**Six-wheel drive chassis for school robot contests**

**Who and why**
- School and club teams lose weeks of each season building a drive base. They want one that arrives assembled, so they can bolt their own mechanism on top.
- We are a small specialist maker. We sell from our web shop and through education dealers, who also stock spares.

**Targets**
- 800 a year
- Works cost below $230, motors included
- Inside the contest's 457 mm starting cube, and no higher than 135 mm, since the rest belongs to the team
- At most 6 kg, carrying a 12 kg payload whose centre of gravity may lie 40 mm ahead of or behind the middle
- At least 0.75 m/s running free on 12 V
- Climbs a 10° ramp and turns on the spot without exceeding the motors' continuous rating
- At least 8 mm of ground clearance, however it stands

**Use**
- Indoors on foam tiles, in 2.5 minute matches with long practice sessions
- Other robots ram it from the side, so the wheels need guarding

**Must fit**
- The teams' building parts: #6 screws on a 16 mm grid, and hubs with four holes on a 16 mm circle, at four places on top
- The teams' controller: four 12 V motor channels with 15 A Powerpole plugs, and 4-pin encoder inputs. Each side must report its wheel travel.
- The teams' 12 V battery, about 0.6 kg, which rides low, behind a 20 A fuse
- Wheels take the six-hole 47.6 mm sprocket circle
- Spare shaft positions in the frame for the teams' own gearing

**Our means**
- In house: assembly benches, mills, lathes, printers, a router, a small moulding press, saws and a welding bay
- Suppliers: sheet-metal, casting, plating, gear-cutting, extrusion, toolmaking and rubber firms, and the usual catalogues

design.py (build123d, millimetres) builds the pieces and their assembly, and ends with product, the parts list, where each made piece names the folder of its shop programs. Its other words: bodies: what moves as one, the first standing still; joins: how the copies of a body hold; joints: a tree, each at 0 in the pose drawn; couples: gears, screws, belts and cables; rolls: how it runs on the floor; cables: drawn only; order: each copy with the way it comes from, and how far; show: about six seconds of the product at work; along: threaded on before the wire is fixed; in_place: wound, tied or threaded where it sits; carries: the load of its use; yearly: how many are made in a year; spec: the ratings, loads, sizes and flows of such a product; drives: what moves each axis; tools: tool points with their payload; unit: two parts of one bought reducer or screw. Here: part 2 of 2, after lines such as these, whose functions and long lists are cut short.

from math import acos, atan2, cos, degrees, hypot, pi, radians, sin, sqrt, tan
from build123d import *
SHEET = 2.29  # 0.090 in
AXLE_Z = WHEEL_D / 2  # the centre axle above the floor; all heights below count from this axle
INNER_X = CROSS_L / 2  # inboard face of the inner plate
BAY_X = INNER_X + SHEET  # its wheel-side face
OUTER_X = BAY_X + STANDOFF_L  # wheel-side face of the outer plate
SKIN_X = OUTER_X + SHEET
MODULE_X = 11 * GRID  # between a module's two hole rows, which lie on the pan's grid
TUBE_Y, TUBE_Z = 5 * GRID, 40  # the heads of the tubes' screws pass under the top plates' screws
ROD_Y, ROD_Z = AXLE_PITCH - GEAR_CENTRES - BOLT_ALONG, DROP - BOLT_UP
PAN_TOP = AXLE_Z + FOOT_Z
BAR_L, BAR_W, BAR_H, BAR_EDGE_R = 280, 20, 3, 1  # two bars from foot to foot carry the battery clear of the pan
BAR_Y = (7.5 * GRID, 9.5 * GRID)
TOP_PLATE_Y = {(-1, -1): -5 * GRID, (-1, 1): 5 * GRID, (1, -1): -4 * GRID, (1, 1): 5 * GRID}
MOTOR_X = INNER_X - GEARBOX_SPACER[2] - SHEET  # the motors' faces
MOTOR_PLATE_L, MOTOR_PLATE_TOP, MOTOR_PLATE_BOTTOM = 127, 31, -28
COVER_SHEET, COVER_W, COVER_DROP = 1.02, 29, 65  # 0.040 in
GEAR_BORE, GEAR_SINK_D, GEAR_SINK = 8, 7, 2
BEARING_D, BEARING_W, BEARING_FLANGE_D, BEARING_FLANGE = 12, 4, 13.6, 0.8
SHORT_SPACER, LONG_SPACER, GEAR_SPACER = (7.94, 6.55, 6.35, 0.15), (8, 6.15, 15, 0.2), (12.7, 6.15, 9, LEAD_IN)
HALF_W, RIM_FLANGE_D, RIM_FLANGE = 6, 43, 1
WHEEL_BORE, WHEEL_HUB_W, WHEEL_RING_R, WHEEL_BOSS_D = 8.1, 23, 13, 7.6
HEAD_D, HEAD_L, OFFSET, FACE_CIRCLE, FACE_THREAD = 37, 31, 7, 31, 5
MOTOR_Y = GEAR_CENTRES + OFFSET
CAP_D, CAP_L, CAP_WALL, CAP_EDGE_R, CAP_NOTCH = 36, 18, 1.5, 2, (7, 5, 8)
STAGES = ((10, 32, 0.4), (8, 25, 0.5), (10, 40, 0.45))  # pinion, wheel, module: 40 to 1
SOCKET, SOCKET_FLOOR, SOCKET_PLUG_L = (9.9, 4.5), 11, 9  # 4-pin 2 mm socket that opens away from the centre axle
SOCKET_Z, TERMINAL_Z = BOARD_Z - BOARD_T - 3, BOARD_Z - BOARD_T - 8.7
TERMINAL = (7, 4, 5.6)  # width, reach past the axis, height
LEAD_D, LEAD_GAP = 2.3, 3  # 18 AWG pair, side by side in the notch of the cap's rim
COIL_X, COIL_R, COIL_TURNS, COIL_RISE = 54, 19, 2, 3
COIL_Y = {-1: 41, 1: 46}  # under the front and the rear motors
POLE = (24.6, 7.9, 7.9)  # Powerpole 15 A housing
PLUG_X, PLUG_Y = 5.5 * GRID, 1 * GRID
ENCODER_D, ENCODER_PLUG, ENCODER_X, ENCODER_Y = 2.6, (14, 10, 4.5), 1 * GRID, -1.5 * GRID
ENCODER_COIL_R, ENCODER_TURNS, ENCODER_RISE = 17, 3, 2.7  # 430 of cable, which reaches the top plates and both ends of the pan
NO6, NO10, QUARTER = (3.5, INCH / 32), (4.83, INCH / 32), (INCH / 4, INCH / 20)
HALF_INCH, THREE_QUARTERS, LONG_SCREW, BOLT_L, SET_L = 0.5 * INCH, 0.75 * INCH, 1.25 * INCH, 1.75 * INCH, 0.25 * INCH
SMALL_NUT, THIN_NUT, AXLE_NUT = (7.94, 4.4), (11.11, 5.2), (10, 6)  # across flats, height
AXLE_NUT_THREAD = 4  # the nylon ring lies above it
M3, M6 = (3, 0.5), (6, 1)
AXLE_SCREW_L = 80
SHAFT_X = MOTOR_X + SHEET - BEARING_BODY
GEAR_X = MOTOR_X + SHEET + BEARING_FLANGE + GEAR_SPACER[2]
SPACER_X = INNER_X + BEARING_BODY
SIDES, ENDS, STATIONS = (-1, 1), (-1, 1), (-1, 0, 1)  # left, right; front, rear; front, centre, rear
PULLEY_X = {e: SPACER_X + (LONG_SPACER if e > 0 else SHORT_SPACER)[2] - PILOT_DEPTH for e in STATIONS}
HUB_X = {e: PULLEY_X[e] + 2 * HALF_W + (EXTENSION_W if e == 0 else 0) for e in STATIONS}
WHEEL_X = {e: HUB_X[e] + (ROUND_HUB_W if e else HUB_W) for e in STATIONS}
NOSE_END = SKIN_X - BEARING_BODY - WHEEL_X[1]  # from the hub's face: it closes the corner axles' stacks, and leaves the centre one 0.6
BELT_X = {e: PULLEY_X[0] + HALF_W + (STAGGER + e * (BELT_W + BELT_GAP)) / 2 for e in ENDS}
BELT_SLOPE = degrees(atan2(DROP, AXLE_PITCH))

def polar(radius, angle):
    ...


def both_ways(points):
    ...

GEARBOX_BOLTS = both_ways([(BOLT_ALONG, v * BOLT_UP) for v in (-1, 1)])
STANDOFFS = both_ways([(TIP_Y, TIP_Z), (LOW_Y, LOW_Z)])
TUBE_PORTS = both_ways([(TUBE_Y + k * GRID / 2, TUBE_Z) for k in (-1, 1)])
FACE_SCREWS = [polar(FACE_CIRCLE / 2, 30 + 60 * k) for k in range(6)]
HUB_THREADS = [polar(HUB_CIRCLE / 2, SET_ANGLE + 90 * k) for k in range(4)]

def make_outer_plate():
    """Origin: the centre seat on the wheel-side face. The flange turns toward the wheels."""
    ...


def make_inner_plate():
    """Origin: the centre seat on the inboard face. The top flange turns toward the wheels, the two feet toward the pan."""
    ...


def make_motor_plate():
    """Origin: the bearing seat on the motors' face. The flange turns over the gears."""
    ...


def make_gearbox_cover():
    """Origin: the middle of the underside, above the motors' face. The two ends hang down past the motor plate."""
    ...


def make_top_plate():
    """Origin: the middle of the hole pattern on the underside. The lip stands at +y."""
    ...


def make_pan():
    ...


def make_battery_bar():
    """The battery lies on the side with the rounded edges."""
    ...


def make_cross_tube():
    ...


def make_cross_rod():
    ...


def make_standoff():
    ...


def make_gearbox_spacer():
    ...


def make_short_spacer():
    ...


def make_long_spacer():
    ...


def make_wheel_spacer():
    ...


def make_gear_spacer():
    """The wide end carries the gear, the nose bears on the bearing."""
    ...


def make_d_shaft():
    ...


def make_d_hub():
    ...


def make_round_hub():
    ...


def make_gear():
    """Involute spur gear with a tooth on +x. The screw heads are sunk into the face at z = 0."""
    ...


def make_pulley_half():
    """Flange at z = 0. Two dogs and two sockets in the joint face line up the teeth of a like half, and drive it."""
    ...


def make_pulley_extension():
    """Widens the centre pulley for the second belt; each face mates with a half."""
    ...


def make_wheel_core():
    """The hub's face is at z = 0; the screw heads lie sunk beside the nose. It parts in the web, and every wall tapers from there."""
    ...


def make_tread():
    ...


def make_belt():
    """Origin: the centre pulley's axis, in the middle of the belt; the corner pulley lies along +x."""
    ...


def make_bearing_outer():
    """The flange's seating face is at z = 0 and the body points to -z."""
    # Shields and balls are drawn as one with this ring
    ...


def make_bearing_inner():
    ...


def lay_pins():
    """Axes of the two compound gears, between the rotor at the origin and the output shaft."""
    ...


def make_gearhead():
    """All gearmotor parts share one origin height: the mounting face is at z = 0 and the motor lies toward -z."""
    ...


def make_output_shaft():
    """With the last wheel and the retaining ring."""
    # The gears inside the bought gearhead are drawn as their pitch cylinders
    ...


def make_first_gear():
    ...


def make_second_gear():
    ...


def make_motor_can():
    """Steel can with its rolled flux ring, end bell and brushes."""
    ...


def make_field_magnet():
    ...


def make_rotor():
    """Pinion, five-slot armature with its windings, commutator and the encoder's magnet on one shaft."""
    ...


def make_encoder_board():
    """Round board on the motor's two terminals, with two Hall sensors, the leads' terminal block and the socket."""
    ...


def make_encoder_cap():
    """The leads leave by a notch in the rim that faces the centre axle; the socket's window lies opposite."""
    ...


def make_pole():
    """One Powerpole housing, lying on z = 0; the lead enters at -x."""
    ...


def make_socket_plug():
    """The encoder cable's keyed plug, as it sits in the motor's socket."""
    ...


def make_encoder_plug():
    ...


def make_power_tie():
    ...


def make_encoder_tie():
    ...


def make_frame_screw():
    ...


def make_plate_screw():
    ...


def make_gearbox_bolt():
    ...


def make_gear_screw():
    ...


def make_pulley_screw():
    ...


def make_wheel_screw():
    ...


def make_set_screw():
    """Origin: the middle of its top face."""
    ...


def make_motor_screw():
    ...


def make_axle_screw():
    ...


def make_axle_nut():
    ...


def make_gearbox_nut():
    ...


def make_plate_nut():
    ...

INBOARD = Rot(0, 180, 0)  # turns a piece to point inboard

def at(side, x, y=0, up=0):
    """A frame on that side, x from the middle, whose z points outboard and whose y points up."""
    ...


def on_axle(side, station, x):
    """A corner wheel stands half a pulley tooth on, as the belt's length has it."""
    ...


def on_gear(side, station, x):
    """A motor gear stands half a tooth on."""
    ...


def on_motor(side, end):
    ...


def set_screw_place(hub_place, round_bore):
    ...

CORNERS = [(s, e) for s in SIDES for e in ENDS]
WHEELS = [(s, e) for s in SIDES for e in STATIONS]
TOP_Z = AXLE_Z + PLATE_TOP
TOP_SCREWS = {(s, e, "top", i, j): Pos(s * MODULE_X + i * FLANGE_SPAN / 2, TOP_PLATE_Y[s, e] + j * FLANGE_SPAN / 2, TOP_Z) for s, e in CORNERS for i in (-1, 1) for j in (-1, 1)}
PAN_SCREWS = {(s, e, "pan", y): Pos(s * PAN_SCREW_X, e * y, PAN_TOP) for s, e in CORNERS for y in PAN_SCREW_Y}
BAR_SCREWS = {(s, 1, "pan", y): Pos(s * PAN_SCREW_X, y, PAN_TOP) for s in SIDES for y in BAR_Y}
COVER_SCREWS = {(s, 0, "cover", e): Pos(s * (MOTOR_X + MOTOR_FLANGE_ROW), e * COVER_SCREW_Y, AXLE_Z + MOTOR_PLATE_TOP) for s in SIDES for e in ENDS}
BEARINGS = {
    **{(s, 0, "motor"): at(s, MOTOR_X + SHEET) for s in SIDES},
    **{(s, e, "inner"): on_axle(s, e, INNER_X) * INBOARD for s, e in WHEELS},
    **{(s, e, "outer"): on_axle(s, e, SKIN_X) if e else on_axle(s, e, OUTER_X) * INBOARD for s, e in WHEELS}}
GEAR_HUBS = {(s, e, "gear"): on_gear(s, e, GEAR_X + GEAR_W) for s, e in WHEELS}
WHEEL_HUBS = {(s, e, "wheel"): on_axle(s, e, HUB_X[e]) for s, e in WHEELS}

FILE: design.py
MOTORS = {(s, e): on_motor(s, e) for s, e in CORNERS}
CAPS = {key: place * Rot(0, 0, 90) for key, place in MOTORS.items()}
POWER_PLUGS = {(s, e): Pos(s * PLUG_X, e * PLUG_Y, PAN_TOP) * Rot(0, 0, 90 - 90 * s) for s, e in CORNERS}
ENCODER_PLUGS = {(s, 1): Pos(s * ENCODER_X, ENCODER_Y, PAN_TOP) * Rot(0, 0, -90) for s in SIDES}

PLACES = {
    "Inner plate": {(s,): at(s, INNER_X) for s in SIDES},
    "Outer plate": {(s,): at(s, OUTER_X) for s in SIDES},
    "Motor plate": {(s,): at(s, MOTOR_X) for s in SIDES},
    "Top plate": {(s, e): Pos(s * MODULE_X, TOP_PLATE_Y[s, e], TOP_Z) * Rot(0, 0, 90 + 90 * e) for s, e in CORNERS},
    "Pan": {(): Pos(0, 0, PAN_TOP - SHEET)},
    "Battery bar": {(y,): Pos(0, y, PAN_TOP + SHEET) for y in BAR_Y},
    "Gearbox cover": {(s,): at(s, MOTOR_X, 0, MOTOR_PLATE_TOP + SMALL_NUT[1]) for s in SIDES},
    "Cross tube": {(e,): at(1, -INNER_X, e * TUBE_Y, TUBE_Z) for e in ENDS},
    "Cross rod": {(e,): at(1, -INNER_X, e * ROD_Y, ROD_Z) for e in ENDS},
    "Standoff": {(s, y): at(s, BAY_X, y, z) for s in SIDES for y, z in STANDOFFS},
    "Gearbox spacer": {(s, y, z): at(s, MOTOR_X + SHEET, y, z) for s in SIDES for y, z in GEARBOX_BOLTS},
    "Gear spacer": {(s, 0): at(s, GEAR_X - GEAR_SPACER[2]) for s in SIDES},
    "Short spacer": {(s, e): on_axle(s, e, SPACER_X) for s, e in WHEELS if e <= 0},
    "Long spacer": {(s, 1): on_axle(s, 1, SPACER_X) for s in SIDES},
    "Wheel spacer": {(s, -1): on_axle(s, -1, WHEEL_X[-1] + NOSE_END) for s in SIDES},
    "D-shaft": {(s, 0): at(s, SHAFT_X) for s in SIDES},
    "Gear": {(s, e): on_gear(s, e, GEAR_X) for s, e in WHEELS},
    "D-bore hub": {**GEAR_HUBS, **{key: place for key, place in WHEEL_HUBS.items() if key[1] == 0}},
    "Round-bore hub": {key: place for key, place in WHEEL_HUBS.items() if key[1]},
    "Pulley half": {**{(s, e, "in"): on_axle(s, e, PULLEY_X[e]) for s, e in WHEELS}, **{(s, e, "out"): on_axle(s, e, HUB_X[e]) * INBOARD for s, e in WHEELS}},
    "Pulley extension": {(s, 0): on_axle(s, 0, PULLEY_X[0] + HALF_W) for s in SIDES},
    "Wheel core": {(s, e): on_axle(s, e, WHEEL_X[e]) for s, e in WHEELS},
    "Tread": {(s, e): on_axle(s, e, WHEEL_X[e]) for s, e in WHEELS},
    "Belt": {(s, e): at(s, BELT_X[e]) * (Location() if s == e else INBOARD) * Rot(0, 0, BELT_SLOPE) for s, e in CORNERS},
    "Bearing outer ring": BEARINGS,
    "Bearing inner ring": BEARINGS,
    "Gearhead": MOTORS,
    "Output shaft": {(s, e): on_gear(s, e, MOTOR_X) for s, e in CORNERS},
    "First gear": {key: place * Pos(lay_pins()[0]) for key, place in MOTORS.items()},
    "Second gear": {key: place * Pos(lay_pins()[1]) for key, place in MOTORS.items()},
    "Motor can": MOTORS,
    "Field magnet": {(*key, k): place * Rot(0, 0, 25 + 180 * k) for key, place in MOTORS.items() for k in (0, 1)},
    "Rotor": MOTORS,
    "Encoder board": CAPS,
    "Encoder cap": CAPS,
    "Red pole": {key: place * Pos(0, POLE[1] / 2) for key, place in POWER_PLUGS.items()},
    "Black pole": {key: place * Pos(0, -POLE[1] / 2) for key, place in POWER_PLUGS.items()},
    "Power tie": POWER_PLUGS,
    "Socket plug": {(s, 1): CAPS[s, 1] * Pos(0, -SOCKET_FLOOR, SOCKET_Z) * Rot(-90, 0, 0) for s in SIDES},
    "Encoder plug": ENCODER_PLUGS,
    "Encoder tie": ENCODER_PLUGS,
    "Frame screw": {
        **{(s, "cross", y): at(s, BAY_X, y, z) for s in SIDES for y, z in TUBE_PORTS + both_ways([(ROD_Y, ROD_Z)])},
        **{(s, "inner", y): at(s, INNER_X, y, z) * INBOARD for s in SIDES for y, z in STANDOFFS},
        **{(s, "outer", y): at(s, SKIN_X, y, z) for s in SIDES for y, z in STANDOFFS}},
    "Gearbox bolt": {(s, y, z): at(s, BAY_X, y, z) for s in SIDES for y, z in GEARBOX_BOLTS},
    "Gearbox nut": {(s, y, z): at(s, MOTOR_X, y, z) * INBOARD for s in SIDES for y, z in GEARBOX_BOLTS},
    "Motor screw": {(*key, k): place * Pos(*hole, SHEET) for key, place in MOTORS.items() for k, hole in enumerate(FACE_SCREWS)},
    "Gear screw": {(s, e, k): on_gear(s, e, GEAR_X + GEAR_SINK) * Pos(hole) * INBOARD for s, e in WHEELS for k, hole in enumerate(HUB_THREADS)},
    "Pulley screw": {(s, e, k): on_axle(s, e, PULLEY_X[e]) * Pos(HUB_THREADS[k]) * INBOARD for s, e in CORNERS for k in (1, 3)},
    "Wheel screw": {
        **{(s, e, "wheel", k): on_axle(s, e, WHEEL_X[e] + WHEEL_HUB_W) * Pos(HUB_THREADS[k]) for s, e in WHEELS for k in (0, 2)},
        **{(s, 0, "pulley", k): on_axle(s, 0, PULLEY_X[0]) * Pos(HUB_THREADS[k]) * INBOARD for s in SIDES for k in (1, 3)}},
    "Set screw": {key: set_screw_place(place, key[1] and key[2] == "wheel") for key, place in {**GEAR_HUBS, **WHEEL_HUBS}.items()},
    "Axle screw": {(s, e): on_axle(s, e, SKIN_X + BEARING_FLANGE) for s, e in CORNERS},
    "Axle nut": {(s, e): on_axle(s, e, INNER_X - BEARING_FLANGE) * INBOARD for s, e in CORNERS},
    "Plate screw": {**{key: place * Pos(0, 0, SHEET) for key, place in TOP_SCREWS.items()}, **{key: place * Pos(0, 0, -SHEET) * INBOARD for key, place in {**PAN_SCREWS, **BAR_SCREWS, **COVER_SCREWS}.items()}},
    "Plate nut": {**{key: place * Pos(0, 0, -SHEET) * INBOARD * Rot(0, 0, 30) for key, place in TOP_SCREWS.items()}, **{key: place * Pos(0, 0, SHEET) * Rot(0, 0, 30) for key, place in PAN_SCREWS.items()},
        **{key: place * Pos(0, 0, SHEET + BAR_H) * Rot(0, 0, 30) for key, place in BAR_SCREWS.items()},
        **{(*key[:3], k, key[3]): place * Pos(0, 0, k * (SMALL_NUT[1] + COVER_SHEET)) for key, place in COVER_SCREWS.items() for k in (0, 1)}},
}


def placed(name, piece):
    return [place * piece for place in PLACES[name].values()]


def copies(name, *key):
    """Names of the copies of a piece whose keys begin so."""
    return [f"{name}-{n}" for n, own in enumerate(PLACES[name], 1) if own[:len(key)] == key]


def copy(name, *key):
    return copies(name, *key)[0]


if __name__ == "__main__":
    assembly = Compound(children=[
        *placed("Inner plate", make_inner_plate()),  # Inner plate
        *placed("Outer plate", make_outer_plate()),  # Outer plate
        *placed("Motor plate", make_motor_plate()),  # Motor plate
        *placed("Top plate", make_top_plate()),  # Top plate
        *placed("Pan", make_pan()),  # Pan
        *placed("Battery bar", make_battery_bar()),  # Battery bar
        *placed("Gearbox cover", make_gearbox_cover()),  # Gearbox cover
        *placed("Cross tube", make_cross_tube()),  # Cross tube
        *placed("Cross rod", make_cross_rod()),  # Cross rod
        *placed("Standoff", make_standoff()),  # Standoff
        *placed("Gearbox spacer", make_gearbox_spacer()),  # Gearbox spacer
        *placed("Gear spacer", make_gear_spacer()),  # Gear spacer
        *placed("Short spacer", make_short_spacer()),  # Short spacer
        *placed("Long spacer", make_long_spacer()),  # Long spacer
        *placed("Wheel spacer", make_wheel_spacer()),  # Wheel spacer
        *placed("D-shaft", make_d_shaft()),  # D-shaft
        *placed("Gear", make_gear()),  # Gear
        *placed("D-bore hub", make_d_hub()),  # D-bore hub
        *placed("Round-bore hub", make_round_hub()),  # Round-bore hub
        *placed("Pulley half", make_pulley_half()),  # Pulley half
        *placed("Pulley extension", make_pulley_extension()),  # Pulley extension
        *placed("Wheel core", make_wheel_core()),  # Wheel core
        *placed("Tread", make_tread()),  # Tread
        *placed("Belt", make_belt()),  # Belt
        *placed("Bearing outer ring", make_bearing_outer()),  # Bearing outer ring
        *placed("Bearing inner ring", make_bearing_inner()),  # Bearing inner ring
        *placed("Gearhead", make_gearhead()),  # Gearhead
        *placed("Output shaft", make_output_shaft()),  # Output shaft
        *placed("First gear", make_first_gear()),  # First gear
        *placed("Second gear", make_second_gear()),  # Second gear
        *placed("Motor can", make_motor_can()),  # Motor can
        *placed("Field magnet", make_field_magnet()),  # Field magnet
        *placed("Rotor", make_rotor()),  # Rotor
        *placed("Encoder board", make_encoder_board()),  # Encoder board
        *placed("Encoder cap", make_encoder_cap()),  # Encoder cap
        *placed("Red pole", make_pole()),  # Red pole
        *placed("Black pole", make_pole()),  # Black pole
        *placed("Power tie", make_power_tie()),  # Power tie
        *placed("Socket plug", make_socket_plug()),  # Socket plug
        *placed("Encoder plug", make_encoder_plug()),  # Encoder plug
        *placed("Encoder tie", make_encoder_tie()),  # Encoder tie
        *placed("Frame screw", make_frame_screw()),  # Frame screw
        *placed("Gearbox bolt", make_gearbox_bolt()),  # Gearbox bolt
        *placed("Gearbox nut", make_gearbox_nut()),  # Gearbox nut
        *placed("Motor screw", make_motor_screw()),  # Motor screw
        *placed("Gear screw", make_gear_screw()),  # Gear screw
        *placed("Pulley screw", make_pulley_screw()),  # Pulley screw
        *placed("Wheel screw", make_wheel_screw()),  # Wheel screw
        *placed("Set screw", make_set_screw()),  # Set screw
        *placed("Axle screw", make_axle_screw()),  # Axle screw
        *placed("Axle nut", make_axle_nut()),  # Axle nut
        *placed("Plate screw", make_plate_screw()),  # Plate screw
        *placed("Plate nut", make_plate_nut()),  # Plate nut
    ])


# ---- The product
LABEL = {(s, e): f"{side} {end}" for s, side in zip(SIDES, ("left", "right")) for e, end in zip(STATIONS, ("front", "centre", "rear"))}
GEARMOTOR = "brushed DC gear motor 12 V 14 W with 40:1 spur gearbox, 160 rpm, and Hall encoder"
GEARMOTOR_PARTS = ("Gearhead", "Output shaft", "First gear", "Second gear", "Motor can", "Field magnet", "Rotor", "Encoder board", "Encoder cap")
GEAR_TRAIN = (("Output shaft", "motor"), ("Second gear", "second gear"), ("First gear", "first gear"), ("Rotor", "rotor"))
BEARING = "flanged ball bearing MF126ZZ 6x12x4"
UP, DOWN, FORWARD, REARWARD = [0, 0, 1], [0, 0, -1], [0, -1, 0], [0, 1, 0]


def made(name, material, finish):
    return {name: {"folder": name.lower().replace(" ", "_").replace("-", "_"), "material": material, "finish": finish}}


def bought(name, what, material, finish, grams, **more):
    return {name: {"bought": what, "material": material, "finish": finish, "grams": grams, **more}}


def male(size, length, cuts=False):
    return [{"male": True, "d": size[0], "pitch": -size[1] if cuts else size[1], "from": [0, 0, 0], "to": [0, 0, -length]}]


def female(size, start, end):
    return {"male": False, "d": size[0], "pitch": size[1], "from": list(start), "to": list(end)}


def point(place, *local):
    return [round(v, 3) for v in (place * Pos(*local)).position]


def hinge(name, place):
    return {"name": name, "type": "hinge", "on": "frame", "moves": name, "at": point(place, 0, 0, 0), "axis": [1, 0, 0]}


def wheel_hub(s, e):
    return copies("Round-bore hub" if e else "D-bore hub", s, e, "wheel")


def gear_set(s, e):
    return copies("Gear", s, e) + copies("D-bore hub", s, e, "gear") + copies("Gear screw", s, e) + copies("Set screw", s, e, "gear")


def wheel_set(s, e):
    names = ("Wheel core", "Tread", "Pulley half", "Pulley extension", "Wheel screw", "Pulley screw", "Short spacer", "Long spacer",
             "Wheel spacer", "Gear spacer", "D-shaft", "Axle screw", "Axle nut", "Bearing inner ring")
    return [c for name in names for c in copies(name, s, e)] + wheel_hub(s, e) + copies("Set screw", s, e, "wheel") + ([] if e else gear_set(s, e))


def bearing(*key):
    return copies("Bearing outer ring", *key) + copies("Bearing inner ring", *key)


def put(names, way=None, travel=0):
    return {"put": names, **({"from": way, "travel": travel} if way else {})}


def wheel_steps(s, e):
    out, inward = [s, 0, 0], [-s, 0, 0]
    return {"group": f"{LABEL[s, e]} wheel", "steps": [
        put(copies("Wheel core", s, e)),
        {"put": copies("Tread", s, e), "in_place": "poured"},  # injected round the core in a second mould
        put(wheel_hub(s, e), inward, 20),
        put(copies("Wheel screw", s, e, "wheel"), out, 40)]}  # 0.4 N m on the plastic; their nylon patches lock them


def gear_steps(s, e):
    return {"group": f"{LABEL[s, e]} gear", "steps": [
        put(copies("D-bore hub", s, e, "gear")), put(copies("Gear", s, e), [-s, 0, 0], 15), put(copies("Gear screw", s, e), [-s, 0, 0], 20)]}


def inner_steps(s):
    """The gearbox, then the inner plate that carries it."""
    out, inward, side = [s, 0, 0], [-s, 0, 0], LABEL[s, 0].split()[0]
    return [
        *[gear_steps(s, e) for e in STATIONS],
        {"group": f"{side} gearbox", "steps": [
            put(copies("Motor plate", s)),
            put(copies("Plate screw", s, 0, "cover"), DOWN, 20),
            put(copies("Plate nut", s, 0, "cover", 0), UP, 15),
            put(bearing(s, 0, "motor"), out, 20),
            *[put([c for name in GEARMOTOR_PARTS for c in copies(name, s, e)], inward, 40) for e in ENDS],
            put(copies("Motor screw", s), out, 35),
            put(copies("D-shaft", s), out, 35),
            put(copies("Gear spacer", s), out, 105),
            put([f"@{LABEL[s, 0]} gear"], out, 105),
            *[put([f"@{LABEL[s, e]} gear"], out, 105) for e in ENDS],
            *[put(copies("Set screw", s, e, "gear"), way_up(s, e, "gear"), 30) for e in STATIONS]]},  # then the teeth are greased
        {"group": f"{side} inner side", "steps": [
            put(copies("Inner plate", s)),
            *[put(bearing(s, e, "inner"), inward, 20) for e in STATIONS],
            put(copies("Standoff", s), out, 30),
            put(copies("Frame screw", s, "inner"), inward, 40),
            put(copies("Gearbox bolt", s), out, 115),
            put(copies("Gearbox spacer", s), inward, 50),
            put([f"@{side} gearbox"], inward, 120),
            put(copies("Gearbox nut", s), inward, 115)]}]


def outer_steps(s):
    """The outer plate lies on its back and all is stacked on its upright axles. The belts slide onto the open pulleys, unstretched."""
    out, inward, side = [s, 0, 0], [-s, 0, 0], LABEL[s, 0].split()[0]
    return {"group": f"{side} outer side", "steps": [
        put(copies("Outer plate", s)),
        *[put(bearing(s, e, "outer"), out if e else inward, 20) for e in STATIONS],
        put(copies("Axle screw", s), out, 85),
        put(copies("Wheel spacer", s), inward, 80),
        # The centre wheel goes on a 6 mm setting pin in its bearing, which the D-shaft pushes out later
        *[put([f"@{LABEL[s, e]} wheel"], inward, 85) for e in STATIONS],
        *[put(copies("Set screw", s, e, "wheel"), way_up(s, e, "wheel"), 55) for e in ENDS],
        put([copy("Pulley half", s, e, "out") for e in STATIONS], inward, 45),
        put(copies("Pulley extension", s), inward, 45),
        *[put(copies("Belt", s, e), inward, 45) for e in ENDS[::-1]],
        put([copy("Pulley half", s, e, "in") for e in STATIONS], inward, 45),
        put(copies("Pulley screw", s) + copies("Wheel screw", s, 0, "pulley"), inward, 40),  # 0.4 N m
        put(copies("Short spacer", s, -1) + copies("Long spacer", s), inward, 35)]}


def way_up(*key):
    place = PLACES["Set screw"][key]
    return [round(v, 5) for v in Plane(place).z_dir]


def module_steps(s):
    out, inward, side = [s, 0, 0], [-s, 0, 0], LABEL[s, 0].split()[0]
    return [
        put(copies("Gearbox cover", s), UP, 75),
        put(copies("Plate nut", s, 0, "cover", 1), UP, 15),
        put(copies("Short spacer", s, 0), out, 70),
        put([f"@{side} outer side"], out, 85),  # with its wheels and belts, over the D-shaft and the lower standoffs
        put(copies("Frame screw", s, "outer"), out, 25),
        put(copies("Axle nut", s), inward, 20),  # snug on the stack between the inner rings, which takes the pull off the balls
        put(copies("Set screw", s, 0, "wheel"), UP, 55),
        put(copies("Top plate", s), UP, 20),
        # The nuts slide in sideways under the flanges, and are held there for their screws
        *[put([c for e in ENDS for c in copies("Plate nut", s, e, "top", i)], [-i, 0, 0], 15) for i in (-1, 1)],
        put([c for e in ENDS for c in copies("Plate screw", s, e, "top")], UP, 30)]


def lead(s, e, pole):
    """One motor lead: from its terminal out through the cap's notch, down to the pan, twice round a coil and into its plug."""
    k = 1 if pole == "Red pole" else -1
    beside, bend = k * s * e * LEAD_GAP / 2, 3.2 * LEAD_D  # beside: of the coil's middle line, inward
    x, y = MOTOR_X + TERMINAL_Z + k * LEAD_GAP / 2, MOTOR_Y - CAP_D / 2 - LEAD_GAP / 2 + beside
    radius, top = COIL_R - beside, PAN_TOP + POLE[2] / 2 + COIL_TURNS * COIL_RISE
    way = [([s * x, e * (MOTOR_Y - TERMINAL[1]), AXLE_Z], [0, -e, 0]), ([s * x, e * y, AXLE_Z], [0, -e, 0]),
           ([s * x, e * (y - bend), AXLE_Z - bend], DOWN),
           *[([s * along, e * (y - bend), AXLE_Z - 2 * bend], [s, 0, 0]) for along in (x + bend, MOTOR_X + TERMINAL_Z + bend + LEAD_GAP)]]
    for quarter in range(4 * COIL_TURNS + 1):
        (u, v), (du, dv) = polar(radius, 90 * quarter - 90), polar(1, 90 * quarter)
        way.append(([s * (COIL_X + u), e * (COIL_Y[e] + v), top - COIL_RISE * quarter / 4], [round(s * du), round(e * dv), 0]))
    way += [(point(PLACES[pole][s, e], inside - POLE[0] / 2, 0, POLE[2] / 2), [s, 0, 0]) for inside in (0, 6)]
    return {"d": LEAD_D, "finish": "red plastic" if k > 0 else "black plastic", "through": [["frame", *stop] for stop in way]}


def encoder_cable(s):
    """From the rear motor's socket forward under its cap, three times round a coil between the motors and into its plug."""
    x, y, z = point(PLACES["Socket plug"][s, 1], 0, 0, -SOCKET_PLUG_L)
    end = point(PLACES["Encoder plug"][s, 1], -ENCODER_PLUG[0] / 2, 0, ENCODER_PLUG[2] / 2)
    bend, top = 3.5 * ENCODER_D, end[2] + ENCODER_TURNS * ENCODER_RISE
    way = [([x, y, z], REARWARD), ([x, y + bend, z - bend], DOWN), ([x, y + bend, top + bend], DOWN), ([x, y, top], FORWARD)]
    for quarter in range(4 * ENCODER_TURNS + 1):
        (u, v), (du, dv) = polar(ENCODER_COIL_R, 90 * quarter + 180), polar(1, 90 * quarter - 90)
        way.append(([x + s * (ENCODER_COIL_R + u), v, top - ENCODER_RISE * quarter / 4], [round(s * du), round(dv), 0]))
    return {"d": ENCODER_D, "finish": "black plastic", "through": [["frame", *stop] for stop in [*way, (end, FORWARD)]]}


product = {
    "name": "Six-wheel drive robot chassis",
    "yearly": 800,
    "pieces": {
        **made("Inner plate", "aluminium 5052-H32", "aluminium"),
        **made("Outer plate", "aluminium 5052-H32", "aluminium"),
        **made("Motor plate", "aluminium 5052-H32", "aluminium"),
        **made("Top plate", "aluminium 5052-H32", "aluminium"),
        **made("Pan", "PC", "clear"),
        **made("Battery bar", "aluminium 6063-T6", "aluminium"),
        **made("Gearbox cover", "aluminium 5052-H32", "aluminium"),
        **made("Cross tube", "aluminium 6063-T6", "aluminium"),
        **made("Cross rod", "aluminium 6063-T6", "aluminium"),
        **made("Standoff", "aluminium 6063-T6", "aluminium"),
        **made("Gearbox spacer", "aluminium 6061-T6", "aluminium"),
        **made("Gear spacer", "aluminium 6061-T6", "aluminium"),
        **made("Short spacer", "aluminium 6061-T6", "aluminium"),
        **made("Long spacer", "aluminium 6061-T6", "aluminium"),
        **made("Wheel spacer", "aluminium 6061-T6", "aluminium"),
        **made("D-shaft", "alloy steel 42CrMo4", "zinc steel"),  # bar as sold, quenched and tempered
        **made("Gear", "steel C45", "blackened steel"),
        **made("D-bore hub", "aluminium 6061-T6", "aluminium"),
        **made("Round-bore hub", "aluminium 6061-T6", "aluminium"),
        **made("Pulley half", "PA6", "black plastic"),
        **made("Pulley extension", "PA6", "black plastic"),
        **made("Wheel core", "PC", "black plastic"),
        **made("Tread", "TPU", "#77787d plastic"),
        **bought("Belt", "timing belt HTD 465-5M-9, 93 teeth", "rubber CR", "black rubber", 16),
        **bought("Bearing outer ring", BEARING, "bearing steel 100Cr6", "steel", 1.3),
        **bought("Bearing inner ring", BEARING, "bearing steel 100Cr6", "steel", 0.6),
        **bought("Gearhead", GEARMOTOR, "zinc", "steel", 88, threads=[female(M3, (*hole, 0), (*hole, -FACE_THREAD)) for hole in FACE_SCREWS]),
        **bought("Output shaft", GEARMOTOR, "steel C45", "steel", 17),
        **bought("First gear", GEARMOTOR, "sintered steel", "steel", 4),
        **bought("Second gear", GEARMOTOR, "sintered steel", "steel", 4),
        **bought("Motor can", GEARMOTOR, "steel DC01", "zinc steel", 90),
        **bought("Field magnet", GEARMOTOR, "ferrite", "dark grey plastic", 23),
        **bought("Rotor", GEARMOTOR, "electrical steel M400-50A", "copper", 80),
        **bought("Encoder board", GEARMOTOR, "FR4", "green plastic", 4),
        **bought("Encoder cap", GEARMOTOR, "ABS", "black plastic", 5),
        **bought("Red pole", "Powerpole 15 A two-pole plug", "PC", "red plastic", 2),
        **bought("Black pole", "Powerpole 15 A two-pole plug", "PC", "black plastic", 2),
        **bought("Power tie", "cable tie 2.5 x 100", "PA6", "white plastic", 0.3, flexible=True),
        **bought("Socket plug", "4-pin 2 mm plug of the encoder cable, motor end", "PA6", "white plastic", 0.5),
        **bought("Encoder plug", "4-pin 2 mm plug of the encoder cable, controller end", "PA6", "white plastic", 0.7),
        **bought("Encoder tie", "cable tie 2.5 x 80", "PA6", "white plastic", 0.2, flexible=True),
        **bought("Frame screw", "hex washer head thread-forming screw 1/4-20 x 3/4", "bolt steel 23MnB4", "zinc steel", 7.5, threads=male(QUARTER, THREE_QUARTERS, cuts=True)),
        **bought("Gearbox bolt", "button head screw 1/4-20 x 1-3/4", "bolt steel 23MnB4", "zinc steel", 10.5, threads=male(QUARTER, BOLT_L)),
        **bought("Gearbox nut", "thin nylon-insert locknut 1/4-20", "cold-heading steel C10C", "zinc steel", 2.4, threads=[female(QUARTER, (0, 0, 0), (0, 0, THIN_NUT[1]))]),
        "Motor screw": {"bought": "ISO4762 M3x6"},  # put in with medium thread locker
        **bought("Gear screw", "button head screw #6-32 x 1/2 with nylon patch", "bolt steel 23MnB4", "blackened steel", 1, threads=male(NO6, HALF_INCH)),
        **bought("Pulley screw", "button head screw #6-32 x 3/4 with nylon patch", "bolt steel 23MnB4", "blackened steel", 1.4, threads=male(NO6, THREE_QUARTERS)),
        **bought("Wheel screw", "button head screw #6-32 x 1-1/4 with nylon patch", "bolt steel 23MnB4", "blackened steel", 2.1, threads=male(NO6, LONG_SCREW)),
        **bought("Set screw", "cup point set screw #10-32 x 1/4 with nylon patch", "alloy steel 42CrMo4", "blackened steel", 0.6, threads=male(NO10, SET_L)),
        "Axle screw": {"bought": f"ISO4762 M6x{AXLE_SCREW_L}", "finish": "zinc steel"},
        **bought("Axle nut", "nylon-insert locknut DIN 985 M6", "cold-heading steel C10C", "zinc steel", 2.4, threads=[female(M6, (0, 0, 0), (0, 0, AXLE_NUT_THREAD))]),
        **bought("Plate screw", "hex washer head screw #6-32 x 1/2", "bolt steel 23MnB4", "zinc steel", 1.6, threads=male(NO6, HALF_INCH)),
        **bought("Plate nut", "nylon-insert locknut #6-32", "cold-heading steel C10C", "zinc steel", 1.1, threads=[female(NO6, (0, 0, 0), (0, 0, SMALL_NUT[1]))]),
    },
    "bodies": {
        "frame": copies("Inner plate"),
        **{f"{LABEL[key]} wheel": wheel_set(*key) for key in WHEELS},
        **{f"{LABEL[key]} {body}": copies(name, *key) + (gear_set(*key) if body == "motor" else []) for key in CORNERS for name, body in GEAR_TRAIN},
    },
    "joins": [
        *[[copy("Bearing outer ring", *key), copy(f"{key[2].capitalize()} plate", key[0]), "press"] for key in BEARINGS],
        *[[copy("Tread", *key), copy("Wheel core", *key), "overmould"] for key in WHEELS],
        # The ties park the plugs until a controller is fitted; then they are cut, and the leads uncoil to reach it
        *[[copy("Power tie", *key), other, "tie"] for key in CORNERS for other in (copy("Red pole", *key), copy("Black pole", *key), "Pan-1")],
        *[[copy("Encoder tie", s), other, "tie"] for s in SIDES for other in (copy("Encoder plug", s), "Pan-1")],
        # A keyed plug that holds by friction and pulls out by hand
        *[[copy("Socket plug", s), copy("Encoder board", s, 1), "press"] for s in SIDES],
    ],
    "joints": [
        *[hinge(f"{LABEL[key]} wheel", PLACES["Wheel core"][key]) for key in WHEELS],
        *[hinge(f"{LABEL[key]} {body}", PLACES[name][key]) for key in CORNERS for name, body in GEAR_TRAIN],
    ],
    "couples": [
        # Each belt lies across the joint of its pulleys
        *[{"follows": f"{LABEL[s, e]} wheel", "drive": f"{LABEL[s, 0]} wheel", "belt": copy("Belt", s, e),
           "between": [copy("Pulley half", s, e, half), copy("Pulley half", s, 0, half) if (half == "out") == (e > 0) else copy("Pulley extension", s)]}
          for s, e in CORNERS for half in ("in", "out")],
        *[{"follows": f"{LABEL[s, e]} motor", "drive": f"{LABEL[s, 0]} wheel", "ratio": -1, "between": [copy("Gear", s, e), copy("Gear", s, 0)]} for s, e in CORNERS],
        *[{"follows": f"{LABEL[key]} {fast[1]}", "drive": f"{LABEL[key]} {slow[1]}", "ratio": -wheel / pinion, "unit": True, "between": [copy(fast[0], *key), copy(slow[0], *key)]}
          for key in CORNERS for slow, fast, (pinion, wheel, _) in zip(GEAR_TRAIN, GEAR_TRAIN[1:], STAGES[::-1])],
    ],
    # One drive a side: two gearmotors work on the same axle gear at 1:1, each with 0.6 N m continuous and 2.4 N m at stall.
    "drives": [{"joint": f"{LABEL[s, 0]} wheel", "by": [copy("Motor can", s, -1), copy("Rotor", s, -1)], "rated": 2 * 0.6, "peak": 2 * 2.4, "speed": 160 * 6} for s in SIDES],
    "rolls": {"along": [0, -1, 0], "wheels": [[f"{LABEL[key]} wheel", copy("Tread", *key)] for key in WHEELS]},
    "tools": [{"on": "Cross tube-1", "at": [0, 0, TOP_Z], "payload_kg": 12}],
    "carries": [{"on": copies("Top plate"), "newtons": 120}],
    # The kit ends at its plugs: battery, fuse, main switch and controller are the team's, and that switch is the stop.
    # 12 V rail: 3 Ah NiMH battery, 20 A fuse, main switch, four H-bridge channels; 0.4 A a motor running free, 11.5 A at stall.
    #   Each of the four motors: one channel, its Powerpole pair (15 A), a red and a black 18 AWG lead to the terminals under its cap.
    # 5 V rail: from the controller, 10 mA an encoder.
    #   The rear motor of each side: one encoder input, a four-core cable (5 V, ground, A, B) to the socket in its cap.
    # There is no brake: the controller shorts the motors.
    "cables": [lead(s, e, pole) for s, e in CORNERS for pole in ("Red pole", "Black pole")] + [encoder_cable(s) for s in SIDES],
    "order": [
        *[wheel_steps(*key) for key in WHEELS],
        *[step for s in SIDES for step in inner_steps(s)],
        *[outer_steps(s) for s in SIDES],
        put(["@left inner side"]),
        put(copies("Cross tube") + copies("Cross rod"), [1, 0, 0], 150),
        put(copies("Frame screw", -1, "cross"), [-1, 0, 0], 75),
        put(["@right inner side"], [1, 0, 0], 150),
        put(copies("Frame screw", 1, "cross"), [1, 0, 0], 75),
        *[step for s in SIDES for step in module_steps(s)],
        {"group": "pan", "steps": [
            put(["Pan-1"]),
            *[put(copies("Red pole", *key) + copies("Black pole", *key), UP, 15) for key in CORNERS],
            put(copies("Encoder plug"), UP, 15),
            {"put": copies("Power tie") + copies("Encoder tie"), "in_place": "tied"}]},
        put(["@pan"], DOWN, 40),
        put(copies("Battery bar"), UP, 100),
        put([c for key in CORNERS for c in copies("Plate screw", *key, "pan")], DOWN, 20),
        put([c for key in CORNERS for c in copies("Plate nut", *key, "pan")], UP, 15),
        put(copies("Socket plug"), REARWARD, 15),
    ],
    "show": [{"move": {"roll": 450}, "seconds": 2}, {"move": {"roll": -250}, "seconds": 2.6}, {"move": {"roll": 0}, "seconds": 1.4}],
    "spec": {"grams": 5400, "size": [434, 448, 121.5], "volts": 12, "mates": [["Top plate-1", "PCD 16"]],
             "loads": [{"joint": f"{LABEL[s, 0]} wheel", "newton_metres": 4.8} for s in SIDES]},
}
